We deliver meals and parcels inside housing blocks and offices, and many of the doors we serve have no working lift. We want a stair-climbing delivery robot with a locked cargo box.

1. Forty a year, at a middle price for this class of machine.
2. Carries 15 kg. The cargo room holds at least 40 litres and takes a carton of 400 x 300 x 200 mm.
3. Climbs and descends stairs fully loaded: 150 mm risers on 350 mm treads in our newer buildings, 180 on 310 in the older ones, and single steps of 180.
4. Soup and drinks travel in it. On stairs the cargo floor stays within 15 degrees of level, and a litre spilled inside must not reach the electronics.
5. At least 5 km/h on the flat. It stops within 1 m, has a stop button outside, and holds still on a stair if the power fails.
6. At most 800 mm long, 600 wide and 1050 high. It turns round in a corridor 1 m wide.
7. At most 60 kg empty, so two people can carry a dead one out.
8. Four hours on a charge, from the 36 V chargers we already have.
9. The customer takes the goods without crouching or touching the robot, and only at the right door. Our staff can open it by hand with a code when it is dead.
10. It crosses courtyards in rain, from -10 to 40 C.
11. One person with hand keys can change the battery, or anything that wears on the ground.
12. It will be built by a small sheet-metal and machining shop that buys in its plastics. Injection moulds and press tools cannot be paid back at this number.

---

**1. What the stairs ask**

- Laden, I count on 50 + 15 = 65 kg, or 638 N.
- The steep flight rises at atan(180/310) = 30 degrees, with 358 mm from nose to nose.
- A 3 g landing on two wheels puts 638 x 3 / 2 = 957 N on each.

**2. Four soft wheels**

- Tracks that always touch two noses need a flat run of 2 x 358 = 717 mm. With end wheels of 100 mm they are 817 long, over the 800 allowed.
- Three-wheel clusters need arms of 358/1.73 = 207 mm. Two clusters in line pass 4 x 207 = 828 before their small wheels are counted.
- I choose 300 mm wheels, 392 apart, whose rubber dents round a stair's edge and pulls on it. That gives 692 mm overall.
- Each tyre has 18 blades that taper from 13 to 5 mm, so they bend along their whole length. The rubber is 90 Shore A. I estimate a dent of 40 to 45 mm on an edge, still to be tested.
- Blades this soft also give sideways. Six pairs of folding 7075 links on each wheel hold the rim sideways and let it move inward.

**3. Turning without steering**

- A 300 mm wheel steered 30 degrees reaches 88 mm from its own centre. At 600 wide that leaves 600 - 4 x 88 = 248 mm between the wheels, and two gearmotors end to end need 2 x 143 = 286.
- So the wheels stay straight and the two sides run at different speeds. With a grip of 1, scrubbing asks 638 x 0.196 = 125 N m. Over the 490 mm track that is 19 N m a wheel, against 20 rated. That is too close on a guessed grip and must be measured.

**4. Wheel drives**

- Each wheel has a 36 V, 250 W planetary gearmotor: 20 N m rated, 40 peak, 107 rpm.
- The 30-degree slope asks 638 x 0.5 x 0.15 / 4 = 12 N m a wheel.
- On a 150 mm edge, level with the axle, the front axle lifts about 60% of the weight: 383 x 0.15 / 2 = 29 N m a wheel, for a short time.
- If the rear axle had to lift everything it would need 48, which it does not have. It depends on the front axle's pull.
- Stair shocks stay off the gearbox. A separate 42CrMo4 axle runs in two 6005 bearings 32 mm apart, and the outer one sees 957 x 61/32 = 1.8 kN.
- Spring brakes are set to 14 N m at each front wheel and 30 at each rear one, 88 in all. The slope asks 48. The front pair alone slows a laden robot at 0.29 g, under the 0.44 g at which I estimate it tips.

**5. Keeping the soup level**

- A cradle swinging inside a fixed box would keep the soup level, but the box itself would lean back with the chassis. I estimate the laden mass centre at 234 mm ahead of the rear axle and 360 up. On the steep flight it would be only 234 x 0.87 - 360 x 0.5 = 24 mm ahead of the rear contact.
- Instead the whole box hinges 40 mm ahead of the front axle, from -5 to 50 degrees, and swings forward as it levels. The robot always faces uphill, and the box leans up to 12 degrees uphill for balance. The steep flight therefore uses 42 degrees.
- The loaded box asks 147 N x 0.23 m + 177 N x 0.19 m = 67 N m. A gearmotor on the hinge would take three times that through its teeth in a landing.
- A ball-screw strut works on a lever of 78 to 93 mm. At the worst end it pushes 67/0.078 = 860 N, against 1600 rated. A 3 g landing gives 2.6 kN, against 6 kN static. Its brake holds it without power.
- Its foot bears on a 15 x 50 aluminium beam, stressed to about 137 MPa in a landing with the box down, against 240 at yield; its fatigue life is to be worked out.

**6. Frame and skins**

- Two laser-cut 5 mm side plates carry wheels, hinge and strut. Bars sawn to one length, 334 mm, set them apart, so no welding can pull the bearings out of line.
- Skins that curve one way are ASA sheet, bent hot. Lid, bezel and base are vacuum-formed. The more shaped covers and the door are printed in PA12, which needs no tool.
- The ASA base moves against its aluminium floor by 282 x 0.000072 x 30 = 0.6 mm at its outer screws. Its 6.8 mm holes round M5 screws give 0.9 each way.

**7. Two ways into the box**

- A powered rear door alone would make the customer crouch, so a powered lid opens the top. It hangs on two goosenecks and a hidden shaft.
- The lid weighs about 2.6 kg with its lidar, 0.24 m from the shaft: 6.1 N m, against 7 rated. The worm gear locks itself, a clutch slips at 12 N m, and a solenoid bolt keeps the lid shut.
- Staff use the rear door, 330 x 244 clear, with a three-dial combination lock.
- The cargo lies in a tub 481 long and 346 wide, 340 at its rear end. Below the door's sill it holds 5 litres.

**8. Power, boards and cables**

- A 36 V, 20 Ah pack sits in the nose, where it holds the front down on stairs. It gives 720 Wh, or 180 W for four hours. The electronics take up to 83 W.
- Two stop buttons, one low on the chassis and one on the box's roof, have their contacts in series in two loops, each with its own contactor. The drivers brake first, then the contactors open and the spring brakes close.
- The box harness crosses beside the hinge in a loop with a clamp at each end. The lidar's lead follows the left gooseneck to the lid's shaft.
- Bought: gearmotors, strut, battery, drivers, contactors, computer, router, sensors, lock, bearings and screws.

**Making**

- Laser-cut: side plates, links, cheeks, floor and goosenecks. Belly plate, battery tray, posts and bulkhead are also laser-cut; all but the belly plate are bent.
- Sawn and tapped: cross members, beam, spine, roof bar and blocks.
- Turned: axles, hubs, caps, wheel housings and shafts.
- One two-part compression mould serves 160 tyres a year.

**Assembly and service**

1. Join cross members, strut foot and hinge between the side plates, which already carry their wheel drives.
2. Fit the belly plate with its electronics, then the strut and all chassis covers but the front one.
3. Fit the box frame with the lid's drive, pin the strut, and add neck shrouds, battery and front cover.
4. Fit bay electronics, tub, shell, front wall, lid, bezel and door. The wheels go on last.

A wheel comes off with seven screws. The battery draws out on its tray after eight screws and one plug; four more screws free it from the tray.

**Check against the brief**

1. Forty a year: no injection mould or press tool is needed. Price: not costed, to be done before release.
2. Cargo: met, about 44 litres in the 268 mm below the lid's arms; 15 kg takes 860 of the strut's 1600 N. The carton goes flat through the door, over a 30 mm sill.
3. Single 180 steps: to be tested. Stairs of 150 on 350: to be tested after the change below, as the axles now meet their edges only 392 - 381 = 11 mm apart and may stall. Stairs of 180 on 310: missed. The edge stands 30 mm above the axle, and both axles meet a riser almost together, so I expect it to stall. The wheels must grow to 2 x 180 = 360 mm and the wheelbase to 800 - 360 = 440, at least 59 mm off the noses' 358 and 381; climbing both flights must show whether that parts the axles enough. Scrubbing then asks 19 x 360/300 x 440/392 = 26 N m a wheel, so the drives must grow too.
4. Level: 12 degrees planned, to be tested on a moving robot. Spill: the tub is large enough, but at 12 degrees a litre stands 35 mm deep at the bulkhead, over screws 18 mm up. Their holes must be sealed, and all its sealing is to be tested.
5. Speed: met, 6 km/h. Stopping: 0.48 m at 0.3 g, to be tested. Brakes: enough on the slope, 88 against 48 N m; missed with an axle half way up an edge, which asks 29 N m at each front wheel or up to 48 at each rear one, against 14 and 30. They must hold that at rest, and a fifth more on the 360 mm wheels, yet close gently on the move. A power failure on the way down, when all four close at once, may tip it and is to be tested. Stairs must be descended so slowly that the closing brakes cannot throw it over; that speed is to be worked out before the test. Of all these changes, from the wheels to the finger gap, the model that follows has only the second stop button and the rule that keeps the drives off a flight; all the others must be in before it is released. One stop button is only 245 mm above the floor, where people must stoop to it. A second one, in series with both loops, therefore sits on the box's roof, its head 835 mm up.
6. Size: met, 692 x 532 x 911 mm with the box down and the lid shut; the open lid reaches 1275 mm up. Turning: met, under 960 mm even about the mass centre. Once 800 mm long, it sweeps its diagonal of 961 mm about the middle, but about 1035 about the mass centre if 60% of the weight stays on the front axle. The drives must then keep the turn centred, to be tested in a 1 m corridor.
7. Mass: about 50 kg, an estimate to be weighed. There are no handles; lift it by the chassis. Handles must be bolted to the frame at both ends, within the 800 mm, and leave the front cover and the battery's tray free to draw out.
8. Supply: 36 V, as asked; the buyer must still say whether the chargers' plug and end voltage suit the pack, which is full at 42 V. Four hours: to be tested.
9. Access: the staff's way in is met. The lid opens without a touch; its release at the right door is to be tested. The tub's floor is only 440 mm up: whether people crouch for low goods is to be tried, and the floor raised if they do. The open lid's arms leave 297 mm of length, so a full-size carton must be tilted out. With 23 mm on each side of it, the customer will hardly avoid touching the tub: missed for that size. The roof opening must exceed 400 mm, clear of shaft and arms, and the tub must widen for hands; how far is to be worked out. A lid 400 - 297 = 103 mm longer, its weight half of that further out, asks at least 6.1 x 0.29/0.24 = 7.4 N m, so its motor must grow too.
10. Rain and cold: to be tested. The base's play is met.
11. Service: met, but the tray's screws need a short key behind the front wheels.
12. Maker: met; metal is cut, bent and machined, plastics are bought in.

Other weak spots:

- The blades' flexing life is unknown and needs a drum test.
- The nose clears a 180 step by 22 mm, and a laden front tyre may sink by as much. The 360 mm wheels must lift the frame, and so the nose, by 30.
- On a 35-degree slope with the box level, I estimate that the mass centre stays only 40 mm ahead of the rear contact. The drives therefore refuse a flight until the box has taken its uphill lean, and a tilt test must show what that adds with the rear wheels hard against a nose, which bears further ahead on the tyre than a slope does.
- The lid's motor has little torque to spare.
- The gap ahead of each neck shroud closes from 41 to about 2 mm as the box tilts, and can pinch a finger. Neck and nose must be reshaped so that a finger keeps 25 mm between them at every tilt, the least that ISO 13854 gives it.

design.py (build123d, millimetres) builds the pieces and their assembly, and ends with product, the parts list, where each made piece names the folder of its shop programs. Its other words: bodies: what moves as one, the first standing still; joins: how the copies of a body hold; joints: a tree, each at 0 in the pose drawn; after: joints that move first; holds_by: the pair that keeps a setting, or hand, or load; stops: copies that meet at the end of a range; loops: pins that close a linkage; rolls: how it runs on the floor; cables: drawn only; order: each copy with the way it comes from, and how far; show: about six seconds of the product at work; along: threaded on before the wire is fixed; bends: pressed aside as the other moves; carries: the load of its use; yearly: how many are made in a year; spec: the ratings, loads, sizes and flows of such a product; drives: what moves each axis; tools: tool points with their payload. Part 1 of 4:

FILE: design.py
"""Stair-climbing delivery robot: four soft wheels, a cargo box that a strut keeps level, a powered lid and a locked rear door.

x runs to the right, y forward, z up from the floor under the rear axle. The covers share this origin.
"""
import math
from functools import cache

from build123d import *


# ---------------------------------------------------------------- wheels
WHEEL_D, WHEELBASE, TYRE_X, TYRE_W = 300, 392, 230, 30  # TYRE_X: the inner face, from the middle
AXLE_Z = WHEEL_D / 2
WHEELS = {"rear right": (1, 0, 40), "rear left": (-1, 0, 27), "front right": (1, WHEELBASE, 15), "front left": (-1, WHEELBASE, 0)}  # side, y, angle
BAND_T, BLADES, BLADE_ROOT_T, BLADE_TIP_T, BLADE_ROOT_R = 4, 18, 13, 5, 84
BLADE_LINE = [(78, -12), (118, 0), (149, 16)]  # radius and angle of three points on a blade
POCKET_D, POCKET_R = 34, 58  # lightening holes under the cap
TYRE_BORE, BOLT_SLEEVE_D, BOLT_SLEEVE_HOLE = 68.5, 10, 9.7  # the rubber is stretched 2 to 3% on hub and sleeves
BOLTS, BOLT_R, RIM_PIN_R, RIM_PIN_ANGLE, RIM_BOSS_D = 6, 61, 141, 10, 14
CAP_D, CAP_T, CAP_EDGE, CAP_PILOT = 156, 6, 3, 2
LINK_T, LINK_W, LINK_TIP_W, INNER_LINK_L, OUTER_LINK_L, LINK_PIVOT_R = 6, 16, 10, 52, 58, 70  # each elbow swings clear of the next pivot
LINK_PIN_D, LINK_SHOULDER, THRUST_T, RIM_PIN_D, RIM_THREAD, RIM_WASHER_T = 8, 8.8, 1.5, 6, 9, 1
LINK_BUSH_D, LINK_BUSH_L, THRUST_D, LINK_FLANGE_T = 10, 5.5, 15, 1  # dry-running flanged bush to ISO 3547, in an H7 bore
HUB_D, STAR_D, STAR_T, SCALLOP_D, SCALLOP_R = 70, 156, 10, 50, 68
HUB_BORE, HUB_RECESS_D, HUB_RECESS, HUB_SEAT_L, HUB_WELL_D = 20, 60, 3, 21, 30
STAR_X = TYRE_X - STAR_T
ELBOW_X = STAR_X - THRUST_T - LINK_T  # the inner link's inboard face
RIM_POST_L = TYRE_X - RIM_WASHER_T - ELBOW_X + THRUST_T

# ---------------------------------------------------------------- wheel drives
BEARING_BORE, BEARING_D, BEARING_W, BEARING_RING_D = 25, 47, 12, 32  # ISO 15 size 6005
SEAT_K6, SEAT_G6 = BEARING_BORE + 0.01, HUB_BORE - 0.02
BEARING_X, BEARING_SPREAD, SLEEVE_BORE, SLEEVE_D, SLEEVE_L, SEAL_W = 178, 32, 25.05, 30, 11, 7
CLIP_GROOVE_D, CLIP_GROOVE_W, CLIP_T = 49.5, 1.85, 1.75  # DIN 472 size 47
HOUSING_D, HOUSING_L, HOUSING_BORE, FLANGE_D, FLANGE_T, SPIGOT_D, SPIGOT_L = 57, 60, 42, 80, 6, 56, 4.5
GEAR_PILOT_D, GEAR_PILOT_L, GEAR_PCD, GEAR_SHAFT_D, GEAR_SHAFT_L, GEAR_KEY, GEAR_KEY_L = 50, 3, 70, 14, 35, 5, 25  # square flange of a size 60 gearbox
COLLAR_D, COLLAR_L, SOCKET_DEPTH, SOCKET_KEY_L, SOCKET_RELIEF_D = 30, 7, 35, 31, 6  # the axle's collar, and its socket for the gearbox shaft
KEY_W, KEY_L, KEY_DEPTH, HUB_KEY_DEPTH, SOCKET_KEY_DEPTH = 6, 20, 3.5, 2.8, 2.3  # DIN 6885
AXLE_L = BEARING_SPREAD + BEARING_W + SLEEVE_L + HUB_SEAT_L - 0.5
MOTOR_LEAD_X, MOTOR_LEAD_Z = 85, 196
FRONT_BRAKE_NM, REAR_BRAKE_NM = 14, 30  # as set, at each wheel: together they hold on stairs, and the front ones are too weak to tip it
LEAD_IN, CUT_PLAY = 0.5, 0.3  # chamfer of bores and shaft ends; play in a laser-cut hole

# ---------------------------------------------------------------- chassis covers
CHASSIS_HALF, REAR_Y, FRONT_Y, DECK_Z, DECK_CHAMFER, SKIRT_Z, APRON_Z = 190, -44, 524, 309, 12, 160, 111
CHIN_Z = 202
WALL, BOX_WALL, DRAFT, SEAM = 3, 2.5, 1, 0.6
DECK_START, DECK_SEAM, NOSE_SEAM = -4, 265, 438
SLOT_HALF, SLOT_START, COLLAR_H = 27, 44, 20
NECK_GAP = (368, 471)  # the deck is open between these
NOTCH_FOOT, NOTCH_HEAD, NOTCH_Z, NOTCH_DEPTH = 61, 31, 196, 17
ARCH_FOOT, ARCH_HEAD, ARCH_Z = 55, 30, 200
STOP_AT, TOP_STOP_AT, PANEL_HOLE = (-143, 245), (110, -37), 22.3  # IEC 60947-5 panel hole; the second button is on the box's roof
BAR_L, BAR_H, BAR_Z, BAR_LEAD_X = 234, 10, 236, 105
PANEL_Y, PANEL_Z, PANEL_WINDOW = (134, 182, 230), 262, 40  # main switch, fuse and charge socket, sunk in the left side between the wheels
COVER_SCREWS = {"rear": [(-20, 215), (-16, 243)], "deck": [(25, 240), (110, 180), (235, 180)], "middle": [(374, 213), (428, 243)]}  # all but the deck's last are behind the wheels
NOSE_SCREWS = [(x, z) for x in (140, -140) for z in (222, 262)]

# ---------------------------------------------------------------- frame
FRAME_HALF, PLATE_T, PLATE_TOP, PLATE_FOOT = 167, 5, 298, 101
PLATE_X = FRAME_HALF + PLATE_T
BAR, BAR_HOLE_X, END_THREAD = 20, 120, 15  # square bar of the cross members
CROSS_MEMBERS = [(50, 170), (342, 170), (20, 286)]
TIE_D, TIE_AT = 10, (-21, 110)
BELLY_T, BELLY_Z = 4, 160
TRAY_T, TRAY_L, TRAY_FRONT_H, TRAY_SIDE_H, TRAY_SCREWS = 4, 62, 70, 42, [(469, 228), (499, 228)]
TRAY_PLAY = 0.5  # on each side, so that the tray slides out once its screws are undone
TRAY_HALF = FRAME_HALF - TRAY_PLAY
BATTERY, BATTERY_Y, BATTERY_FEET = (298, 62, 88), 484, [(x, y) for x in (120, -120) for y in (-15, 15)]  # in the nose, where it holds the front down on stairs
BATTERY_PLUG, BATTERY_LEADS = (-59, 44), {"charge": -127, "plus": -115, "minus": -103}
BATTERY_Z = CHIN_Z + TRAY_T
FOOT_T = {3: 3, 4: 4}  # a unit's foot, by its screw
DRIVER, DRIVER_FEET, DRIVER_X, DRIVER_Y = (84, 80, 36), (49, 0), 110, 290  # one on each side for its wheels, and the strut's between them
MOTOR_PLUG, POWER_PLUG, BUS_PLUG = (27, -95, 18), (0, -35, 43), (27, 25, 40)  # where the leads leave a driver's plugs
CONTACTOR, CONTACTOR_FEET, CONTACTORS, CONTACTOR_STUD, COIL_LEAD = (36, 52, 48), (0, 32), [(-94, 117), (-52, 117)], (0, 12, 54), (10, -30, 38)
JUNCTION, JUNCTION_FEET, JUNCTION_AT, JUNCTION_PITCH, GLAND_L = (44, 66, 54), (28, 0), (0, 116), (14, 22), 6
RESISTOR, RESISTOR_FEET, RESISTOR_AT, RESISTOR_LEAD = (40, 56, 26), (0, 34), (-140, 101), (12, 32, 14)
POWER_BOARD, POWER_BOARD_AT = (116, 84), (102, 108)
POWER_SOCKETS = {"J1": (-40, 30), "J2": (8, 34), "J3": (42, -35), "J4": (24, -35), "J5": (2, -35), "J6": (46, 22.5), "J7": (23, 32), "J8": (-52, -14), "J9": (-16, -35)}
HOOD_T, HOOD_PLAY, HOOD_PILLAR, HOOD_SKIRT, HOOD_SLOT = 2, 1.5, 55, 7, (10, 52)
BOARD_T, BOARD_INSET, BOARD_LIFT = 1.6, 4.5, 8

# ---------------------------------------------------------------- levelling
PIVOT, PITCH_RANGE = (432, 277), (-5, 50)  # on stairs the box leans uphill, past level
PIVOT_BORE, PIVOT_BEARING_D, PIVOT_RING_D, BLOCK_RELIEF_D = 20, 42, 27, 36  # ISO 15 size 6004
PIVOT_G6, BORE_N7 = PIVOT_BORE - 0.02, PIVOT_BEARING_D - 0.02
CHEEK_X, CHEEK_T, CHEEK_BOSS_R, CHEEK_TOP, CHEEK_SCREWS = 137, 12, 18, (300, 462), (318, 380, 445)
SHIM_T, PIVOT_SHAFT_D, ENCODER_STUB_D, ENCODER_H, ENCODER_EARS, ENCODER_LEAD = 2, 25, 8, 10, 22, (448, 222)
SET_FLAT, SET_FLAT_W, LEAD_HOLE = 1, 8, 14
BLOCK_T, BLOCK_HALF, BLOCK_R, BLOCK_SCREW, BLOCK_SPIGOT_D, BLOCK_SPIGOT_L, BLOCK_HOLE = 16, 40, 26, (31, -14), 30, 3, 22
BLOCK_X = FRAME_HALF - BLOCK_T
STRUT_FOOT, STRUT_SLOPE, STRUT_PIN_D, STRUT_STROKE = (365, 212), 32, 10, (-10, 80)
LUG_H, LUG_T, LUG_BASE, LUG_R, LUG_SCREW, LUG_THREAD = 42, 12, 48, 11, 15, 13
FORK_HALF, ROD_END, STRUT_SOCKET, BUSH_D = 17, 148, 235, 12
PIN_SHOULDER, PIN_L = 25, 38  # ISO 7379, 10 x 25
BEAM_T, BEAM_H = 15, 50
BEAM_Y = STRUT_FOOT[0] + LUG_H + BEAM_T / 2
FAIRING_HALF, FAIRING_OVER, FAIRING_UNDER, FAIRING_START, FAIRING_END, FAIRING_SCREW = 25, 24, 29, -17, 215, (12, 122)
NECK_SIDE = [(394, 306), (430, 306), (430, 326), (434, 349), (475, 408), (228, 408)]
NECK_INNER, NECK_FOOT_X, NECK_X = 83, 178, 190
NECK_SCREW, NECK_WELL_D, NECK_WELL = (405, 362), 9.5, 5.5
NECK_PEG, PEG_D = (350, 380), 6
FRAME_CLIP, CHEEK_CLIP, CLIP_REACH, HARNESS_D = (358, 232), (410, 340), 31, 8  # the ends of the harness's loop

# ---------------------------------------------------------------- cargo box
BOX_HALF, BEZEL_Y, BEZEL_SEAM, FRONT_SEAM, BOX_FRONT = 217, -60, -10, 481, 540
BOX_Z, CREASE_Z, BASE_TOP, ROOF_Z, ROOF_R, CORNER_R, BASE_INSET, BEZEL_EDGE = 408, 440, 446, 807, 35, 45, 11, 5
SHOULDER_Z = ROOF_Z - ROOF_R
LINE_Y, LINE_Z, LINE_LEAN, LINE_R, LINE_W, LINE_H = 97, 634, 11, 55, 8, 3  # the light line's middle
SHELL_EDGE, LID_EDGE = 6, 9  # from that middle
LINE_LEAD_Y = 465
SONAR_D, SONAR_HOLE, SONAR_Z, SONAR_X, SONAR_Y = 22, 19, 425, 159, (43, 427)
DOOR_HALF, DOOR_Y, DOOR_BACK, DOOR_Z, DOOR_TOP, DOOR_CORNER = 181, -78, -60.5, 460, 747, 6
GROOVE_L, GROOVE_W, GROOVE_Z, GROOVE_PITCH = 254, 2.5, 604, 72
SCOOP_Z, SCOOP_FOOT, SCOOP_HEAD, SCOOP_DEPTH = 725, 63, 73, 11
LOCK_Z, LOCK_D, LOCK_HOLE, LOCK_FLATS = 486, 38, 19.3, 16.3  # hole for a 19 x 16 cam lock
OPENING, OPENING_Z, SEAL_BAND, DOOR_SEAL_T, DOOR_SQUEEZE = (330, 244), 592, 4, 3, 0.8
MAGNET_D, MAGNET_T, DOOR_SWITCH, DOOR_SWITCH_AT = 6, 3, (5, 28, 6), (176, 600)
MAGNET_OFFSET = 7  # the magnet faces one blade of the reed, not its middle
DOOR_MAGNET_AT = (DOOR_SWITCH_AT[0], DOOR_BACK, DOOR_SWITCH_AT[1] + MAGNET_OFFSET)
DOOR_PIN, DOOR_PIN_D, HINGE_X, HINGE_W, HINGE_SCREW = (-69.5, 738), 4, 130, 26, 8
DOOR_PIN_X, DOOR_RANGE, HINGE_BAR, HINGE_THREAD = 100, 95, (14, 8), 6
BACKING_T, HINGE_PLATE, LOCK_PLATE, LOCK_BEVEL = 3, (-52, 68, -19, 51), (120, 20), (5, 2)  # plates inside the bezel
HINGE_FOOT, SILL_Z, LOCK_GRIP = BEZEL_Y - DOOR_PIN[0], OPENING_Z - OPENING[1] / 2, BEZEL_Y + BOX_WALL + BACKING_T - DOOR_Y
LAMP_X, LAMP_Z, LAMP_END_X, LAMP_FOOT_Z, LAMP_W, LAMP_H, LAMP_R, LAMP_EDGE, LAMP_RAMP = 198, 786, 78, 462, 21, 17, 21, 6, 26
LAMP_TIP_H, CHANNEL_W, CHANNEL_DEPTH, LAMP_LEAD_Z = 2, 10, 5, 510  # channel for the LED strip
WINDOW, WINDOW_Z, CAMERA_RISE, CAMERA_SINK, CAMERA_TILT = (122, 44), 771, 10, 4, 15
FRONT_WINDOW_Z, CAMERA_SCREW, SPEAKER_Z, ANTENNA_AT = 590, (22.5, 17), 500, (120, 615)
VENT, VENTS, VENT_PITCH, VENT_X, BAFFLE_DEPTH, BAFFLE_TOP = (80, 4), 5, 10, 100, 16, 45
LIDAR_Y, LIDAR_D, LIDAR_TOP, LIDAR_H, PEDESTAL_TOP = 240, 76, 911, 73, 864
PEDESTAL_PLAN = [(19, 144, 14), (52, 205, 70), (52, 320, 40)]  # the right half: x, y, radius
PEDESTAL_SCREWS = [(x, y) for x in (-34, 34) for y in (200, 290)]
STATUS_Y = 116
LIDAR_SCREW, STATUS_HOLE = 20, 6.2

# ---------------------------------------------------------------- inside the box
FLOOR_T, FLOOR_HALF, FLOOR_Y = 6, 186, (-8, 500)
FLOOR_Z = BOX_Z + BOX_WALL
FLOOR_TOP = FLOOR_Z + FLOOR_T
STRUT_L = (FLOOR_Z - LUG_H - STRUT_FOOT[1]) / math.sin(math.radians(STRUT_SLOPE))
STRUT_HEAD = (STRUT_FOOT[0] - STRUT_L * math.cos(math.radians(STRUT_SLOPE)), FLOOR_Z - LUG_H)
SPINE_Y, SPINE_MITRE, SPINE_SCREWS, LINER_SCREWS = (-26, 409), 55, (20, 240, 380), (75, 340)
RAIL_X, RAIL_WALL = 120, 2
BASE_SCREWS = [(side * x, y) for side in (1, -1) for x, y in ((143, 10), (170, 180), (150, 488))]
BASE_HOLE = 6.8  # the base grows and shrinks on its screws in sun and frost
DRAIN_D, BASE_DRAINS = 6, [(side * x, y) for side in (1, -1) for x, y in ((195, 110), (195, 360), (100, 516))]
HARNESS_AT, HARNESS_HOLE, GROMMET_HOLE, GROMMET_SQUEEZE = (CHEEK_X - CLIP_REACH, 448), 28, 20, 2
POST_T, POST_W, POST_TOP, POST_FOOT, POST_SCREW = 3, 100, 800, 32, (22, 30)
POST_X = FLOOR_HALF - POST_T
LID_PIN, LID_RANGE, ROOF_BAR_Y = (50, 785), 90, 12
ROOF_BAR_H, BEND_R = 30, 5
ROOF_BAR_Z = ROOF_Z - BOX_WALL - ROOF_BAR_H / 2
LID_SHAFT_D, LID_JOURNAL_D, LID_JOURNAL_L, LID_FLAT, LID_FLAT_X, LID_BUSH_D = 12, 8, 7, 2, 124, 10
LID_JOURNAL = LID_JOURNAL_D - 0.05
LID_SEAL_T, LID_SEAL_LEG, LID_SENSOR_T = 4.2, (2, 4), 9
WORM_SCREWS = [(y, z) for y in (-15, 15) for z in (-35, 7)]  # from the lid's pin
ARM_X, ARM_T, ARM_W, ARM_R, ARM_HUB_R, ARM_END, ARM_SCREWS = 130, 8, 16, 61, 14, 340, (150, 320)
LID_PLATE_T, LID_PLATE_HALF, LID_PLATE_Y, TONGUE = 5, 146, (135, 335), (28, 498)
LATCH_AT, LATCH_BOLT, LATCH_STROKE, LATCH_X, LATCH_HOLES, LATCH_PLAY = (455, 658), 10, 10, (5, 60), (18, 48), 1
STRIKER_T, STRIKER_Y, STRIKER_FOOT, STRIKER_SCREW, STRIKER_SLOT, STRIKER_SLOT_Y = 4, 478, 30, (22, 9), (9, 48), 462
LID_BOND = 2  # a bed of elastic adhesive, on which the lid grows and shrinks over its plate
LID_PLATE_Z = ROOF_Z - BOX_WALL - LID_BOND - LID_PLATE_T
LIDAR_LEAD_Z, STATUS_LEAD_Z = (LID_PLATE_Z - ARM_W - below for below in (2.5, 9.5))  # they pass under the left gooseneck
LINER_T, LINER_HALF, LINER_R, LINER_Y, LINER_Z, LINER_TOP = 3, 176, 15, (-28, 424.4), FLOOR_TOP + BAR, 632
LINER_END_Y, LEDGE_X, LEDGE_NOTCH = (BEZEL_Y + BOX_WALL + 1, -8), 211.5, (197, 106, 134)
PAD, PAD_AT, SIDE_PAD, SIDE_PAD_AT = (96, 400, BAR), (RAIL_X / 2, 195), (310, 176, 10), (262, 543)
BULKHEAD_Y, BULKHEAD_T, BULKHEAD_FOOT, BULKHEAD_SCREWS = 427.5, 3, 26, (-165, -60, 60, 165)
BULKHEAD_TOP, ROOF_LIP, BULKHEAD_SCREW_Y = 680, 38, BULKHEAD_Y - 18
BAY_L, BAY_ROOF, PILLARS = BOX_FRONT - BOX_WALL - BULKHEAD_Y, 98, [(x, z) for x in (167, -167) for z in (458, 590)]
SKIN_BLOCK, SKIN_BLOCK_HOLES, SKIN_THREAD = (BOX_HALF - BOX_WALL - FLOOR_HALF, 40, BAR), (14, -10), 10
POST_FIX, EAR_Z, EAR_X = (12, 715), 535, 208  # where the shell is screwed to posts and bulkhead
LAP_L, LAP_W, LAP_Z, BOND = 490, 22, 441, 0.1  # strips behind the seams
UPRIGHT_LAP_L, UPRIGHT_LAP_Z = 168, 548
REBATE_Y = BEZEL_SEAM - LAP_W / 2 - 1
COMPUTER, COMPUTER_FEET, COMPUTER_AT = (130, 110, 50), (72, 0), (-80, 480)  # on the bulkhead
ROUTER, ROUTER_FEET, ROUTER_AT, AERIAL_PLUG = (90, 70, 40), (52, 0), (-80, 625), (25, 0, 48)
PLUG_D, PLUG_L, PLUG_Z = 14, 30, 28
COMPUTER_PLUGS = {"lidar": (55, 85), "front camera": (-55, 85), "rear camera": (95, 42), "router": (-95, 36), "supply": (-95, 12), "speaker": (-95, -12)}  # their ends
ROUTER_PLUGS = {"computer": (-75, -12), "supply": (-75, 12)}
BOX_BOARD, BOX_BOARD_AT = (110, 120), (105, 545)
RANGER_SOCKETS = {f"J{12 + k}": (-36 if k < 4 else 30, -52 + 10 * min(k, 7 - k)) for k in range(8)}
BOX_SOCKETS = {"J1": (-5, -38), "J2": (48, 4), "J3": (48, 32), "J4": (-48, 36), "J5": (-48, 18), "J6": (30, 54), "J7": (-34, 54), "J8": (10, -26), "J9": (-48, 2), "J10": (10, 54), "J11": (-16, 54), "J20": (-48, -14), **RANGER_SOCKETS}

# ---------------------------------------------------------------- screws
PITCH = {3: 0.5, 4: 0.7, 5: 0.8, 6: 1, 8: 1.25}
TAP_DRILL = {3: 2.5, 4: 3.3, 5: 4.2, 6: 5, 8: 6.8}
CLEAR = {3: 3.4, 4: 4.5, 5: 5.5, 6: 6.6, 8: 9}  # ISO 273 medium
SUNK_HEAD = 2.24  # ISO 10642 head, in diameters
TAPPING_D, TAPPING_PILOT, TAPPING_CLEAR = 3.5, 2.8, 4

SIDES = (1, -1)
RIGHT, LEFT, FORE, AFT, UP, DOWN = (1, 0, 0), (-1, 0, 0), (0, 1, 0), (0, -1, 0), (0, 0, 1), (0, 0, -1)
CUT, KEEP = Mode.SUBTRACT, Mode.INTERSECT


# ================================================================ features
def tan(degrees):
    return math.tan(math.radians(degrees))


def polar(radius, degrees):
    return radius * math.cos(math.radians(degrees)), radius * math.sin(math.radians(degrees))


def facing(at, way, x_dir=None):
    """The place of a piece whose z axis points that way."""
    return Plane(at, x_dir=x_dir, z_dir=way).location


def outline(*corners):
    """A sketch through corners (u, v) or (u, v, radius)."""
    if sum(a[0] * b[1] - a[1] * b[0] for a, b in zip(corners, corners[1:] + corners[:1])) < 0:
        corners = corners[::-1]
    with BuildSketch() as sketch:
        Polygon(*[corner[:2] for corner in corners], align=None)
        for u, v, radius in (corner for corner in corners if len(corner) == 3):
            fillet(sketch.vertices().sort_by_distance((u, v, 0))[0], radius)
    return sketch.sketch


def both_halves(*corners):
    """An outline from its right half."""
    return outline(*corners, *[(-u, *rest) for u, *rest in corners[::-1]])


def grown(sketch, amount):
    return Face(sketch.faces()[0].outer_wire().offset_2d(amount, kind=Kind.INTERSECTION)) if amount else sketch


def across(sketch, x0, x1, mode=Mode.ADD):
    """Extrudes a side view (y, z) from x0 to x1."""
    extrude(Plane.YZ.offset(x0) * sketch, amount=x1 - x0, dir=RIGHT, mode=mode)


def along(sketch, y0, y1, mode=Mode.ADD):
    """Extrudes a rear view (x, z) from y0 to y1."""
    extrude(Plane.XZ.offset(-y0) * sketch, amount=y1 - y0, dir=FORE, mode=mode)


def upward(sketch, z0, z1, mode=Mode.ADD):
    """Extrudes a plan (x, y) from z0 to z1."""
    extrude(Plane.XY.offset(z0) * sketch, amount=z1 - z0, dir=UP, mode=mode)


def panel(u0, u1, v0, v1, radius=0):
    return outline(*[(u, v, radius) if radius else (u, v) for u, v in ((u0, v0), (u1, v0), (u1, v1), (u0, v1))])


def window(size, v, radius, margin=0):
    """A rounded rectangle on the middle line, at height v."""
    return panel(-size[0] / 2 - margin, size[0] / 2 + margin, v - size[1] / 2 - margin, v + size[1] / 2 + margin, radius + margin)


def block(x0, x1, y0, y1, z0, z1, mode=Mode.ADD):
    with Locations(((x0 + x1) / 2, (y0 + y1) / 2, (z0 + z1) / 2)):
        Box(abs(x1 - x0), abs(y1 - y0), abs(z1 - z0), mode=mode)


def boss(d, at, way, length, mode=Mode.ADD):
    with Locations(facing(at, way)):
        Cylinder(d / 2, length, align=(Align.CENTER, Align.CENTER, Align.MIN), mode=mode)


def hole(d, at, way, depth):
    boss(d, at, way, depth, CUT)


def holes(d, spots, z0, z1):
    for x, y in spots:
        hole(d, (x, y, z0), UP, z1 - z0)


def tapped(size, at, way, depth):
    """A blind thread, drilled three pitches deeper."""
    hole(size, at, way, depth)
    hole(TAP_DRILL[size], at, way, depth + 3 * PITCH[size])


def countersunk(size, spots, z):
    with Locations(*[(x, y, z) for x, y in spots]):
        CounterSinkHole(CLEAR[size] / 2, SUNK_HEAD * size / 2, counter_sink_angle=90)


def chamfered(steps):
    """A turned profile's corners (diameter, z), where (diameter, z, chamfer) gives two."""
    corners = []
    for before, (d, z, *edge), after in zip(steps[-1:] + steps[:-1], steps, steps[1:] + steps[:1]):
        for other in (before, after) if edge else ():
            way = Vector((other[0] - d) / 2, other[1] - z).normalized() * edge[0]
            corners.append((d + 2 * way.X, z + way.Y))
        corners += [] if edge else [(d, z)]
    return corners


def turned(*steps, mode=Mode.ADD):
    revolve(Plane.XZ * outline(*[(d / 2, z) for d, z in chamfered(steps)]), Axis.Z, mode=mode)


def bolt_circle(radius, count=BOLTS, start=0):
    return [polar(radius, start + 360 * k / count) for k in range(count)]


def mirrored(piece):
    with BuildPart() as other:
        add(piece)
        mirror(about=Plane.YZ, mode=Mode.REPLACE)
    return other.part


# ================================================================ wheels
def blade():
    """It tapers, so that it bends along its whole length."""
    line = Edge.make_three_point_arc(*[polar(r, a) for r, a in BLADE_LINE])
    flanks = [[line @ t + (line % t).rotate(Axis.Z, 90 * side) * ((1 - t) * BLADE_ROOT_T + t * BLADE_TIP_T) / 2 for t in (0, 0.5, 1)] for side in SIDES]
    with BuildSketch() as sketch:
        with BuildLine():
            for flank in flanks:
                ThreePointArc(*flank)
            for end in (0, -1):
                Line(*[flank[end] for flank in flanks])
        make_face()
    return sketch.sketch


def make_tyre():
    with BuildSketch() as gaps:
        Circle(WHEEL_D / 2 - BAND_T)
        Circle(BLADE_ROOT_R, mode=CUT)
        with PolarLocations(0, BLADES):
            add(blade(), mode=CUT)
        with PolarLocations(RIM_PIN_R, BOLTS, RIM_PIN_ANGLE):
            Circle(RIM_BOSS_D / 2, mode=CUT)
        roots = [corner for corner in gaps.vertices() if Vector(corner).length < BLADE_ROOT_R + 1]
        fillet([corner for corner in gaps.vertices() if corner not in roots], 2)
        fillet(gaps.vertices().sort_by_distance((0, 0, 0))[:len(roots)], 6)
    with BuildPart() as tyre:
        turned((TYRE_BORE, -TYRE_W / 2), (WHEEL_D, -TYRE_W / 2, 1), (WHEEL_D, TYRE_W / 2, 1), (TYRE_BORE, TYRE_W / 2))
        with BuildSketch():
            add(gaps.sketch)
            with PolarLocations(POCKET_R, BOLTS, 180 / BOLTS):
                Circle(POCKET_D / 2)
            with PolarLocations(BOLT_R, BOLTS):
                Circle(BOLT_SLEEVE_HOLE / 2)
            with PolarLocations(RIM_PIN_R, BOLTS, RIM_PIN_ANGLE):
                Circle((RIM_PIN_D + CUT_PLAY) / 2)
        extrude(amount=TYRE_W, both=True, mode=CUT)
    return tyre.part


def make_hub_cap():
    with BuildPart() as cap:
        turned((0, CAP_PILOT), (HUB_D + 0.2, CAP_PILOT), (HUB_D + 0.2, 0, LEAD_IN), (CAP_D, 0), (CAP_D, CAP_T), (0, CAP_T))
        fillet(cap.edges().filter_by(GeomType.CIRCLE).sort_by(Axis.Z)[-1], CAP_EDGE)
        countersunk(6, bolt_circle(BOLT_R), CAP_T)
    return cap.part


def make_hub():
    """The star lies against the tyre's inner face, at z = 0. Each arm is tapped for a cap bolt and a link's pivot."""
    end, seat_end = TYRE_W + CAP_PILOT, HUB_RECESS + HUB_SEAT_L
    with BuildPart() as hub:
        turned((HUB_RECESS_D, -STAR_T), (STAR_D, -STAR_T), (STAR_D, 0), (HUB_D, 0), (HUB_D, end, LEAD_IN), (HUB_WELL_D, end), (HUB_WELL_D, seat_end),
               (HUB_BORE, seat_end), (HUB_BORE, HUB_RECESS, LEAD_IN), (HUB_RECESS_D, HUB_RECESS))
        holes(SCALLOP_D, bolt_circle(SCALLOP_R, start=180 / BOLTS), -STAR_T, 0)
        holes(6, bolt_circle(BOLT_R) + bolt_circle(LINK_PIVOT_R), -STAR_T, 0)
        block(0, HUB_BORE / 2 + HUB_KEY_DEPTH, -KEY_W / 2, KEY_W / 2, HUB_RECESS, seat_end, CUT)
    return hub.part


def make_inner_link():
    with BuildPart() as link:
        with BuildSketch():
            SlotCenterPoint((INNER_LINK_L / 2, 0), (0, 0), LINK_W)
        extrude(amount=LINK_T)
        hole(LINK_BUSH_D, (0, 0, 0), UP, LINK_T)
        hole(6, (INNER_LINK_L, 0, 0), UP, LINK_T)
    return link.part


def make_outer_link():
    flank = math.degrees(math.acos((LINK_W - LINK_TIP_W) / 2 / OUTER_LINK_L))
    (x0, y0), (x1, y1) = polar(LINK_W / 2, flank), polar(LINK_TIP_W / 2, flank)
    with BuildPart() as link:
        upward(outline((x0, -y0), (OUTER_LINK_L + x1, -y1), (OUTER_LINK_L + x1, y1), (x0, y0)), 0, LINK_T)
        boss(LINK_W, (0, 0, 0), UP, LINK_T)
        boss(LINK_TIP_W, (OUTER_LINK_L, 0, 0), UP, LINK_T)
        hole(LINK_BUSH_D, (0, 0, 0), UP, LINK_T)
        hole(5, (OUTER_LINK_L, 0, 0), UP, LINK_T)
    return link.part


# ================================================================ chassis covers
def chassis_section(inset=0):
    ease = inset * tan(22.5)
    radius = 2 * WALL - inset
    with BuildSketch() as section:
        add(both_halves((CHASSIS_HALF - inset, APRON_Z - inset), (CHASSIS_HALF - inset, DECK_Z - DECK_CHAMFER - ease, radius), (CHASSIS_HALF - DECK_CHAMFER - ease, DECK_Z - inset, radius)))
        split(bisect_by=Plane.YZ, keep=Keep.BOTTOM)
        mirror(about=Plane.YZ)
    return section.sketch


@cache
def chassis_body(inset=0):
    side = outline((REAR_Y, 0), (ARCH_FOOT, 0), (ARCH_FOOT, SKIRT_Z - 2 * inset), (FRONT_Y, SKIRT_Z - 2 * inset), (FRONT_Y, DECK_Z, 10), (DECK_START, DECK_Z), (REAR_Y, DECK_Z - DECK_CHAMFER))
    with BuildPart() as body:
        along(chassis_section(inset), REAR_Y, FRONT_Y)
        across(grown(side, -inset), -CHASSIS_HALF, CHASSIS_HALF, KEEP)
    return body.part


@cache
def chassis_skin():
    """All chassis covers as one shell, with the wheel arches and screw holes."""
    rear_arch = outline((-ARCH_HEAD - 2, 0), (ARCH_FOOT + 9, 0), (ARCH_FOOT + 9, SKIRT_Z), (ARCH_FOOT, SKIRT_Z), (ARCH_HEAD, ARCH_Z, 8), (-ARCH_HEAD - 2, ARCH_Z, 14))
    front_arch = both_halves((ARCH_FOOT, SKIRT_Z), (ARCH_HEAD, ARCH_Z, 8))
    with BuildPart() as skin:
        add(chassis_body())
        add(chassis_body(WALL), mode=CUT)
        for arch in (rear_arch, Pos(WHEELBASE, 0) * front_arch):
            across(arch, -CHASSIS_HALF, CHASSIS_HALF, CUT)
        for y, z in sum(COVER_SCREWS.values(), []):
            hole(CLEAR[4] + CUT_PLAY, (-CHASSIS_HALF, y, z), RIGHT, 2 * CHASSIS_HALF)
    return skin.part


def make_rear_cover():
    notch = both_halves((NOTCH_FOOT, APRON_Z), (NOTCH_HEAD, NOTCH_Z, 2))
    bar = window((BAR_L, BAR_H), BAR_Z, 3, CUT_PLAY)
    with BuildPart() as cover:
        add(chassis_skin())
        along(grown(notch, WALL), REAR_Y, REAR_Y + NOTCH_DEPTH)
        along(grown(bar, WALL), REAR_Y, REAR_Y + 2 * WALL)
        block(-CHASSIS_HALF, CHASSIS_HALF, REAR_Y, DECK_START, APRON_Z, DECK_Z, KEEP)
        along(notch, REAR_Y, DECK_START, CUT)
        along(bar, REAR_Y, REAR_Y + WALL, CUT)
        hole(6, (BAR_LEAD_X, REAR_Y, BAR_Z), FORE, 2 * WALL)
        hole(PANEL_HOLE, (STOP_AT[0], REAR_Y, STOP_AT[1]), FORE, WALL)
    return cover.part


def make_deck_cover():
    with BuildPart() as cover:
        add(chassis_skin())
        block(-CHASSIS_HALF, CHASSIS_HALF, DECK_START + CUT_PLAY, DECK_SEAM, SKIRT_Z, DECK_Z, KEEP)
        upward(panel(-SLOT_HALF, SLOT_HALF, SLOT_START, FRONT_Y, WALL), DECK_Z - WALL, DECK_Z, CUT)
        across(Pos(PANEL_Y[1], 0) * window((PANEL_Y[2] - PANEL_Y[0] + PANEL_WINDOW, PANEL_WINDOW), PANEL_Z, 15), -CHASSIS_HALF, -PLATE_X, CUT)
    return cover.part


@cache
def make_right_middle_cover():
    x, z = CHASSIS_HALF - DECK_CHAMFER / 2, DECK_Z - DECK_CHAMFER / 2
    with BuildPart() as cover:
        add(chassis_skin())
        block(SLOT_HALF, CHASSIS_HALF, DECK_SEAM + SEAM, NOSE_SEAM - SEAM, SKIRT_Z, DECK_Z, KEEP)
        along(outline((0, z - 10), (x - 10, z - 10), (x + 10, z + 10), (0, z + 10)), NECK_GAP[0], NOSE_SEAM, CUT)  # the neck stands here
    return cover.part


def make_left_middle_cover():
    return mirrored(make_right_middle_cover())


def make_front_cover():
    with BuildPart() as cover:
        add(chassis_skin())
        block(-CHASSIS_HALF, CHASSIS_HALF, NOSE_SEAM + SEAM, FRONT_Y, CHIN_Z, DECK_Z, KEEP)
        upward(panel(-NECK_FOOT_X - 3, NECK_FOOT_X + 3, *NECK_GAP, 2), PIVOT[1], DECK_Z, CUT)
        for x, z in NOSE_SCREWS:
            hole(CLEAR[4] + CUT_PLAY, (x, FRONT_Y, z), AFT, WALL)
    return cover.part


def make_slot_collar():
    with BuildPart() as collar:
        upward(both_halves((SLOT_HALF + WALL, SLOT_START - WALL, 2 * WALL), (SLOT_HALF + WALL, NECK_GAP[0])), DECK_Z - WALL - COLLAR_H, DECK_Z - WALL)
        upward(both_halves((SLOT_HALF, SLOT_START, WALL), (SLOT_HALF, NECK_GAP[0])), 0, DECK_Z, CUT)
    return collar.part


# ================================================================ neck and strut covers
def neck_body(inset=0):
    foot, ankle, knee = (z for _, z in NECK_SIDE[1:4])
    rear_view = outline((0, 0), (NECK_FOOT_X, 0), (NECK_FOOT_X, ankle), (NECK_X, knee), (NECK_X, ROOF_Z), (0, ROOF_Z))
    with BuildPart() as body:
        across(grown(outline(*NECK_SIDE), -inset), NECK_INNER, NECK_X)
        along(grown(rear_view, -inset), 0, BOX_FRONT, KEEP)
        if inset:  # the room is open above and below
            extrude(body.faces().sort_by(Axis.Z)[-1], amount=inset)
            extrude(body.faces().sort_by(Axis.Z)[0], amount=inset)
    return body.part


@cache
def make_right_neck_shroud():
    cheek = CHEEK_X + CHEEK_T
    with BuildPart() as shroud:
        add(neck_body())
        add(neck_body(BOX_WALL), mode=CUT)
        for spot in (NECK_SCREW, NECK_PEG):
            boss(15, (cheek, *spot), RIGHT, NECK_X - cheek - 1)
        boss(PEG_D, (cheek, *NECK_PEG), LEFT, 6)
        chamfer(shroud.edges().filter_by(GeomType.CIRCLE).sort_by(Axis.X)[0], 1)
        hole(CLEAR[5], (cheek, *NECK_SCREW), RIGHT, NECK_X - cheek)
        hole(NECK_WELL_D, (NECK_X, *NECK_SCREW), LEFT, NECK_WELL)
    return shroud.part


def make_left_neck_shroud():
    return mirrored(make_right_neck_shroud())


def make_strut_fairing():
    """z runs down the strut from its upper pin; +y is its underside."""
    section = panel(-FAIRING_HALF, FAIRING_HALF, -FAIRING_OVER, FAIRING_UNDER, 4)
    with BuildPart() as fairing:
        upward(section, FAIRING_START, FAIRING_END)
        chamfer(fairing.edges().group_by(Axis.Z)[0], 1.5)
        upward(grown(section, -WALL), FAIRING_START + WALL, FAIRING_END, CUT)
        block(-LUG_T / 2 - 1, LUG_T / 2 + 1, -FAIRING_OVER, 7, FAIRING_START, 12, CUT)  # the lug comes in here
        hole(17, (0, 0, 0), LEFT, FAIRING_HALF)
        for side in SIDES:
            hole(CLEAR[4], (side * FAIRING_SCREW[0], 0, FAIRING_SCREW[1]), AFT, FAIRING_OVER)
    return fairing.part


# ================================================================ box skin
def box_plan(inset, rear):
    return both_halves((BOX_HALF - inset, rear), (BOX_HALF - inset, BOX_FRONT - inset, CORNER_R - inset))


def box_arch(inset, foot=BASE_TOP):
    return both_halves((BOX_HALF - inset, foot), (BOX_HALF - inset, ROOF_Z - inset, ROOF_R - inset))


def lid_side(margin):
    """In side view, all that lies more than margin ahead of and above the light line."""
    corner = LINE_Y + (SHOULDER_Z - LINE_Z) * tan(LINE_LEAN) + margin * tan(45 - LINE_LEAN / 2)
    far, high = BOX_FRONT + 20, ROOF_Z + 20
    return outline((LINE_Y + margin, high), (LINE_Y + margin, SHOULDER_Z - 1), (corner, LINE_Z + margin, LINE_R - margin), (far, LINE_Z + margin), (far, high))


def sonar_seats():
    """Middle and outward direction of each ranger, round the chamfer from the rear right to the rear left."""
    lean = math.degrees(math.atan2(BASE_INSET, CREASE_Z - BOX_Z))
    back, (out, down) = (CREASE_Z - SONAR_Z) * tan(lean), polar(1, -lean)
    right = [((SONAR_X, BEZEL_Y + back, SONAR_Z), (0, -out, down)), *[((BOX_HALF - back, y, SONAR_Z), (out, 0, down)) for y in SONAR_Y], ((SONAR_X, BOX_FRONT - back, SONAR_Z), (0, out, down))]
    return right + [((-x, y, z), (-u, v, w)) for (x, y, z), (u, v, w) in right[::-1]]


def sonar_holes(seats):
    for at, way in seats:
        hole(SONAR_HOLE, Vector(at) - Vector(way) * 4, way, 5)


def base_body(inset=0, rear=BEZEL_SEAM + SEAM):
    slope = BASE_INSET / (CREASE_Z - BOX_Z)
    levels = [(BOX_Z + inset, BASE_INSET + inset * (1 - slope)), (CREASE_Z, inset), (BASE_TOP + 10, inset - 16 * tan(DRAFT))]
    with BuildPart() as body:
        loft([Plane.XY.offset(z) * box_plan(step, rear) for z, step in levels], ruled=True)
    return body.part


def base_windows():
    """The cheeks and the strut's lug bear on the floor plate through these."""
    cheeks = [panel(side * (CHEEK_X - 2), side * (CHEEK_X + CHEEK_T + 2), CHEEK_TOP[0] - 2, CHEEK_TOP[1] + 2, 4) for side in SIDES]
    return cheeks + [window((LUG_T, LUG_BASE), STRUT_HEAD[0], 2, 2)]


def make_box_base():
    with BuildPart() as base:
        add(base_body())
        add(base_body(BOX_WALL), mode=CUT)
        split(bisect_by=Plane.XY.offset(BASE_TOP - SEAM), keep=Keep.BOTTOM)
        for opening in base_windows():
            upward(opening, BOX_Z, FLOOR_Z, CUT)
        holes(HARNESS_HOLE, [HARNESS_AT], BOX_Z, FLOOR_Z)
        holes(BASE_HOLE, BASE_SCREWS, BOX_Z, FLOOR_Z)
        holes(DRAIN_D, BASE_DRAINS, BOX_Z, FLOOR_Z)
        sonar_holes(sonar_seats()[1:-1])
    return base.part


def make_box_shell():
    with BuildPart() as shell:
        along(box_arch(0), BEZEL_SEAM + SEAM, FRONT_SEAM)
        along(box_arch(BOX_WALL), BEZEL_SEAM, FRONT_SEAM, CUT)
        across(lid_side(SHELL_EDGE), -BOX_HALF, BOX_HALF, CUT)
        hole(5, (BOX_HALF, LINE_LEAD_Y, LINE_Z), LEFT, WALL)
    return shell.part


def make_front_wall():
    with BuildPart() as wall:
        upward(box_plan(0, FRONT_SEAM), BASE_TOP, LINE_Z + SHELL_EDGE)
        upward(box_plan(BOX_WALL, FRONT_SEAM), BASE_TOP, ROOF_Z, CUT)
        along(window(WINDOW, FRONT_WINDOW_Z, 8, CUT_PLAY), BOX_FRONT - WALL, BOX_FRONT, CUT)
        with BuildSketch(Plane.XZ.offset(-BOX_FRONT)):
            with Locations((0, SPEAKER_Z)):
                with GridLocations(0, 7, 1, 3):
                    SlotOverall(24, 3.5)  # sound
                with GridLocations(2 * VENT_X, VENT_PITCH, 2, VENTS):
                    SlotOverall(*VENT)  # cooling air
            with Locations(*PILLARS):
                Circle(CLEAR[4] / 2 + CUT_PLAY)
        extrude(amount=WALL, mode=CUT)
    return wall.part


def make_vent_baffle():
    """Bonded behind a group of slots: air passes over its top, and rain runs back out of the lowest slot."""
    half, sill = VENT[0] / 2 + 2, -((VENTS - 1) * VENT_PITCH + VENT[1]) / 2
    with BuildPart() as baffle:
        across(outline((0, sill - 4), (0, BAFFLE_TOP), (-BAFFLE_DEPTH, BAFFLE_TOP), (-BAFFLE_DEPTH, sill + 2)), -half - 4, half + 4)
        across(outline((0, sill), (0, BAFFLE_TOP), (HOOD_T - BAFFLE_DEPTH, BAFFLE_TOP), (HOOD_T - BAFFLE_DEPTH, sill + 4)), -half, half, CUT)
    return baffle.part


def bezel_body(inset=0):
    """It runs on past the seam, where it is trimmed."""
    section = both_halves((BOX_HALF - BASE_INSET, BOX_Z, 8), (BOX_HALF, CREASE_Z, 12), (BOX_HALF, ROOF_Z, ROOF_R))
    side = outline((BEZEL_Y, ROOF_Z + 20), (BEZEL_Y, CREASE_Z, 12), (BEZEL_Y + 2 * BASE_INSET, 2 * BOX_Z - CREASE_Z), (20, 2 * BOX_Z - CREASE_Z), (20, ROOF_Z + 20))
    with BuildPart() as body:
        loft([Plane.XZ.offset(-y) * grown(section, (y - BEZEL_SEAM) * tan(DRAFT) - inset) for y in (BEZEL_Y - 1, 10)], ruled=True)
        across(grown(side, -inset), -BOX_HALF - 5, BOX_HALF + 5, KEEP)
        rim = [edge for face in body.faces() if face.normal_at().Y < -0.5 for edge in face.edges()]
        fillet([edge for edge in rim if rim.count(edge) == 1], BEZEL_EDGE - inset / 2)
    return body.part


def bezel_holes():
    """For the hinge screws and the lamp leads."""
    return [(side * HINGE_X + step * HINGE_SCREW, DOOR_PIN[1]) for side in SIDES for step in SIDES] + [(side * LAMP_X, LAMP_LEAD_Z) for side in SIDES]


def bezel_openings():
    return window(WINDOW, WINDOW_Z, 8, CUT_PLAY), window(OPENING, OPENING_Z, 10)


def bezel_rebate():
    """Routed true inside the rim, for the lap strip."""
    inset = BOX_WALL - BOND
    return both_halves((BOX_HALF - inset, BASE_TOP, 6), (BOX_HALF - inset, ROOF_Z - inset, ROOF_R - inset))


def make_bezel():
    with BuildPart() as bezel:
        add(bezel_body())
        add(bezel_body(BOX_WALL), mode=CUT)
        split(bisect_by=Plane.XZ.offset(-BEZEL_SEAM), keep=Keep.TOP)
        along(bezel_rebate(), REBATE_Y, BEZEL_SEAM, CUT)
        for opening in bezel_openings():
            along(opening, BEZEL_Y, BEZEL_Y + WALL, CUT)
        for x, z in bezel_holes():
            hole(CLEAR[4], (x, BEZEL_Y, z), FORE, WALL)
        hole(PANEL_HOLE, (*TOP_STOP_AT, ROOF_Z), DOWN, 2 * WALL)
        sonar_holes(sonar_seats()[::7])
    return bezel.part


def lid_body(inset=0):
    """Closed at the rear and deeper than the lid, as it is formed."""
    def plan(z):
        step = inset + (z - LINE_Z - LID_EDGE) * tan(DRAFT)  # the rim stands square on the box's wall; above it the lid has draft
        return Plane.XY.offset(z) * panel(step - BOX_HALF, BOX_HALF - step, LINE_Y - CORNER_R + step, BOX_FRONT - step, CORNER_R - step)

    with BuildPart() as body:
        loft([plan(LINE_Z), plan(ROOF_Z - inset)], ruled=True)
        fillet(body.edges().group_by(Axis.Z)[-1], ROOF_R - inset)
    return body.part

def make_lid():
    with BuildPart() as lid:
        add(lid_body())
        add(lid_body(BOX_WALL), mode=CUT)
        across(lid_side(LID_EDGE), -BOX_HALF - 5, BOX_HALF + 5, KEEP)
        holes(TAPPING_CLEAR, PEDESTAL_SCREWS, ROOF_Z - WALL, ROOF_Z)
        holes(STATUS_HOLE, [(0, STATUS_Y)], ROOF_Z - WALL, ROOF_Z)
        holes(GROMMET_HOLE, [(0, LIDAR_Y)], ROOF_Z - WALL, ROOF_Z)
    return lid.part


def pedestal_body(inset=0):
    brow = LIDAR_Y + LIDAR_D / 2
    side = outline((0, SHOULDER_Z), (brow + 60, SHOULDER_Z), (brow + 60, PEDESTAL_TOP - 60 * tan(15)), (brow, PEDESTAL_TOP, 80), (0, PEDESTAL_TOP))
    with BuildPart() as body:
        upward(grown(both_halves(*PEDESTAL_PLAN), -inset), ROOF_Z, LIDAR_TOP)
        across(grown(side, -inset), -BOX_HALF, BOX_HALF, KEEP)
        if not inset:
            rim = [edge for face in body.faces() if face.normal_at().Z > 0.5 for edge in face.edges()]
            fillet([edge for edge in rim if rim.count(edge) == 1], 2.5)
    return body.part


def make_pedestal():
    seat = LIDAR_TOP - LIDAR_H
    with BuildPart() as pedestal:
        add(pedestal_body())
        add(pedestal_body(WALL), mode=CUT)
        boss(LIDAR_D + 7, (0, LIDAR_Y, seat - 4), UP, PEDESTAL_TOP - seat + 1.5)
        for x, y in PEDESTAL_SCREWS:
            boss(9, (x, y, ROOF_Z), UP, PEDESTAL_TOP - ROOF_Z - (2 if y < LIDAR_Y else 4.7))
        hole(LIDAR_D + 1, (0, LIDAR_Y, seat), UP, LIDAR_H)
        hole(GROMMET_HOLE, (0, LIDAR_Y, seat), DOWN, 4)
        holes(CLEAR[3], [(u * LIDAR_SCREW, LIDAR_Y + v * LIDAR_SCREW) for u in SIDES for v in SIDES], seat - 4, seat)
        holes(TAPPING_PILOT, PEDESTAL_SCREWS, ROOF_Z, ROOF_Z + 13)
        hole(6, (0, PEDESTAL_PLAN[-1][1], ROOF_Z), AFT, WALL)  # rain from the lidar's pocket drains here
    return pedestal.part


def door_scoop(margin=0):
    """The camera looks down through it."""
    def section(z, half, depth):
        return Plane.XY.offset(z) * both_halves((half + margin + 2, DOOR_Y - 2), (half + margin - depth, DOOR_Y + depth + margin))

    with BuildPart() as scoop:
        loft([section(SCOOP_Z - margin, SCOOP_FOOT, 0), section(DOOR_TOP, SCOOP_HEAD, SCOOP_DEPTH)], ruled=True)
    return scoop.part


def door_body(inset=0):
    sill = DOOR_Z - (DOOR_BACK - DOOR_Y)
    side = outline((DOOR_Y, DOOR_Z), (DOOR_BACK - 1, sill + 1), (DOOR_BACK, sill + 1), (DOOR_BACK, DOOR_TOP, 8.5), (DOOR_Y, DOOR_TOP, 1.5))
    with BuildPart() as body:
        across(side, -DOOR_HALF, DOOR_HALF)
        along(panel(-DOOR_HALF, DOOR_HALF, sill, DOOR_TOP + 0.5, DOOR_CORNER), DOOR_Y, DOOR_BACK, KEEP)
        upward(both_halves((DOOR_HALF - 3, DOOR_Y - 1), (DOOR_HALF + 1, DOOR_Y + 3), (DOOR_HALF + 1, 0)), 0, ROOF_Z, KEEP)
    return body.part


def make_door():
    skin, lip = DOOR_Y + WALL, BEZEL_Y - DOOR_SEAL_T + DOOR_SQUEEZE
    with BuildPart() as door:
        add(door_body())
        along(window(OPENING, OPENING_Z, 10, SEAL_BAND + 1.5), lip, 0, CUT)  # the seal's land
        along(window(OPENING, OPENING_Z, 10), skin, 0, CUT)
        for x in (-110, -40, 40, 110):
            block(x - 1, x + 1, skin, lip - 2, OPENING_Z - OPENING[1] / 2 - 2, OPENING_Z + OPENING[1] / 2 + 2)  # ribs
        add(door_scoop(), mode=CUT)
        with BuildSketch(Plane.XZ.offset(-DOOR_Y)):
            with Locations((0, GROOVE_Z)), GridLocations(0, GROOVE_PITCH, 1, 3):
                SlotOverall(GROOVE_L, GROOVE_W)
        extrude(amount=-1, mode=CUT)
        with BuildSketch(Plane.XZ.offset(-DOOR_Y)):
            with Locations((0, LOCK_Z)):
                Circle(LOCK_HOLE / 2)
                Rectangle(LOCK_FLATS, LOCK_HOLE, mode=KEEP)
        extrude(amount=-WALL, mode=CUT)
        for side in SIDES:
            near, far = side * (HINGE_X - HINGE_W / 2 - SEAM), side * (HINGE_X + HINGE_W / 2 + SEAM)
            block(near, far, DOOR_Y + 2, 0, DOOR_PIN[1] - 7, DOOR_TOP, CUT)
            hole(DOOR_PIN_D + 0.1, (side * DOOR_PIN_X, *DOOR_PIN), (side, 0, 0), DOOR_HALF)
        hole(MAGNET_D + 0.2, DOOR_MAGNET_AT, AFT, MAGNET_T)
    return door.part


def make_door_hinge():
    """The pin runs along x through the origin; the foot stands on the bezel."""
    with BuildPart() as hinge:
        across(panel(HINGE_FOOT - HINGE_BAR[0], HINGE_FOOT, -HINGE_BAR[1] / 2, HINGE_BAR[1] / 2), -HINGE_W / 2, HINGE_W / 2)
        hole(DOOR_PIN_D + 0.2, (-HINGE_W / 2, 0, 0), RIGHT, HINGE_W)
        for side in SIDES:
            tapped(4, (side * HINGE_SCREW, HINGE_FOOT, 0), AFT, HINGE_THREAD)
    return hinge.part


def lamp_band(width, end_x, foot_z, end_r):
    """An inverted L of that width about the lamp's middle line, seen from the rear."""
    h = width / 2
    return outline((LAMP_X - h, foot_z, end_r), (LAMP_X + h, foot_z, end_r), (LAMP_X + h, LAMP_Z + h, LAMP_R + h), (end_x, LAMP_Z + h, end_r), (end_x, LAMP_Z - h, end_r), (LAMP_X - h, LAMP_Z - h, LAMP_R - h))


def lamp_channel():
    return lamp_band(CHANNEL_W, LAMP_END_X + 6, LAMP_FOOT_Z + LAMP_RAMP, 4)


@cache
def make_right_lamp_lens():
    crest = BEZEL_Y - LAMP_H
    with BuildPart() as lens:
        along(lamp_band(LAMP_W, LAMP_END_X, LAMP_FOOT_Z, LAMP_EDGE + 1), crest, BEZEL_Y)
        fillet(lens.faces().sort_by(Axis.Y)[0].edges(), LAMP_EDGE)
        across(outline((BEZEL_Y - LAMP_TIP_H, LAMP_FOOT_Z), (2 * crest - BEZEL_Y + LAMP_TIP_H, LAMP_FOOT_Z + 2 * LAMP_RAMP), (crest - LAMP_H, LAMP_FOOT_Z - 1), (BEZEL_Y - LAMP_TIP_H, LAMP_FOOT_Z - 1)), 0, BOX_HALF, CUT)
        along(lamp_channel(), BEZEL_Y - CHANNEL_DEPTH, BEZEL_Y, CUT)
    return lens.part


def make_left_lamp_lens():
    return mirrored(make_right_lamp_lens())


CAMERA_SEAT = Pos(0, CAMERA_SINK, CAMERA_RISE) * Rot(CAMERA_TILT, 0, 0)  # in its hood: the middle of the glass, which looks along -y


def make_camera_hood():
    """Fills a window of the skin, whose outside is y = 0, and holds a depth camera tilted down."""
    half, high = WINDOW[0] / 2, WINDOW[1] / 2
    floor = [(CAMERA_SINK - rise * tan(CAMERA_TILT), CAMERA_RISE + rise) for rise in (12, -13)]
    with BuildPart() as recess:
        along(window(WINDOW, 0, 8, -1.5), 0, 12)
        across(outline((-1, high), *floor, (0.5, 1.5 - high), (-1, -high)), -half, half, KEEP)
        upward(both_halves((half - 1, 0), (half - 7, 12)), -high, high, KEEP)
    with BuildPart() as hood:
        along(window(WINDOW, 0, 8), 0, 12)
        along(window(WINDOW, 0, 8, 5), BOX_WALL, 12)
        with Locations(CAMERA_SEAT):
            block(-35, 35, 2, 22, -13, -10)  # shelf
            block(-55.3, 55.3, 2, 30, -10, 10.3, CUT)
            for side in SIDES:
                hole(CLEAR[3], (side * CAMERA_SCREW[0], CAMERA_SCREW[1], -10), DOWN, 3)
        add(recess.part, mode=CUT)
        extrude(CAMERA_SEAT * (Plane.XZ * window((104, 16), 0, 7.5, CUT_PLAY)), amount=3, both=True, mode=CUT)
    return hood.part


# ================================================================ frame
GEAR_SCREWS = bolt_circle(GEAR_PCD / 2, 4, 45)
BEAM_SCREWS = [(BEAM_Y, STRUT_FOOT[1] + side * LUG_SCREW) for side in SIDES]
BLOCK_SCREWS = [(side * BLOCK_SCREW[0], BLOCK_SCREW[1]) for side in SIDES]
ENCODER_SCREWS = [(PIVOT[0] + side * ENCODER_EARS, PIVOT[1]) for side in SIDES]
STANDOFFS = sum(COVER_SCREWS.values(), [])
BELLY_SCREWS = [(side * BAR_HOLE_X, y) for side in SIDES for y, _ in CROSS_MEMBERS[:2]]
DRIVERS = [(k * DRIVER_X, DRIVER_Y) for k in (1, 0, -1)]
BATTERY_SCREWS = [(x, BATTERY_Y + y) for x, y in BATTERY_FEET]


def foot_holes(feet, *places):
    return [(x + side * feet[0], y + side * feet[1]) for x, y in places for side in SIDES]


UNIT_SCREWS = foot_holes(DRIVER_FEET, *DRIVERS) + foot_holes(CONTACTOR_FEET, *CONTACTORS) + foot_holes(JUNCTION_FEET, JUNCTION_AT) + foot_holes(RESISTOR_FEET, RESISTOR_AT)


def board_holes(size, at=(0, 0)):
    return [(at[0] + u * (size[0] / 2 - BOARD_INSET), at[1] + v * (size[1] / 2 - BOARD_INSET)) for u in SIDES for v in SIDES]


def make_side_plate():
    rear, front, belly = REAR_Y + 4, FRONT_Y - 9, BELLY_Z - BELLY_T
    with BuildPart() as plate:
        upward(outline((rear, PLATE_FOOT, 8), (42, PLATE_FOOT, 15), (80, belly, 15), (WHEELBASE - 80, belly, 15), (WHEELBASE - 42, PLATE_FOOT, 15), (WHEELBASE + 42, PLATE_FOOT, 15),
                       (WHEELBASE + 54, CHIN_Z, 15), (front, CHIN_Z, 8), (front, PLATE_TOP - 26, 8), (PIVOT[0] + 8, PLATE_TOP, 15), (-12, PLATE_TOP, 15), (rear, PLATE_TOP - 10, 8)), 0, PLATE_T)
        for opening in ((50, 108, 200, 272), (124, 240, 194, 236), (256, 330, 194, 272)):
            upward(panel(*opening, 15), 0, PLATE_T, CUT)
        holes(PANEL_HOLE, [(y, PANEL_Z) for y in PANEL_Y], 0, PLATE_T)
        for axle in (0, WHEELBASE):
            holes(SPIGOT_D + 0.2, [(axle, AXLE_Z)], 0, PLATE_T)
            holes(CLEAR[5], [(axle + u, AXLE_Z + v) for u, v in GEAR_SCREWS], 0, PLATE_T)
        holes(BLOCK_SPIGOT_D + 0.2, [PIVOT], 0, PLATE_T)
        holes(CLEAR[6], CROSS_MEMBERS + BEAM_SCREWS + [(PIVOT[0] + u, PIVOT[1] + v) for u, v in BLOCK_SCREWS], 0, PLATE_T)
        holes(LEAD_HOLE, [ENCODER_LEAD], 0, PLATE_T)
        holes(4, STANDOFFS + [FRAME_CLIP], 0, PLATE_T)
        holes(3, ENCODER_SCREWS, 0, PLATE_T)
        holes(CLEAR[5], [TIE_AT] + TRAY_SCREWS, 0, PLATE_T)
    return plate.part
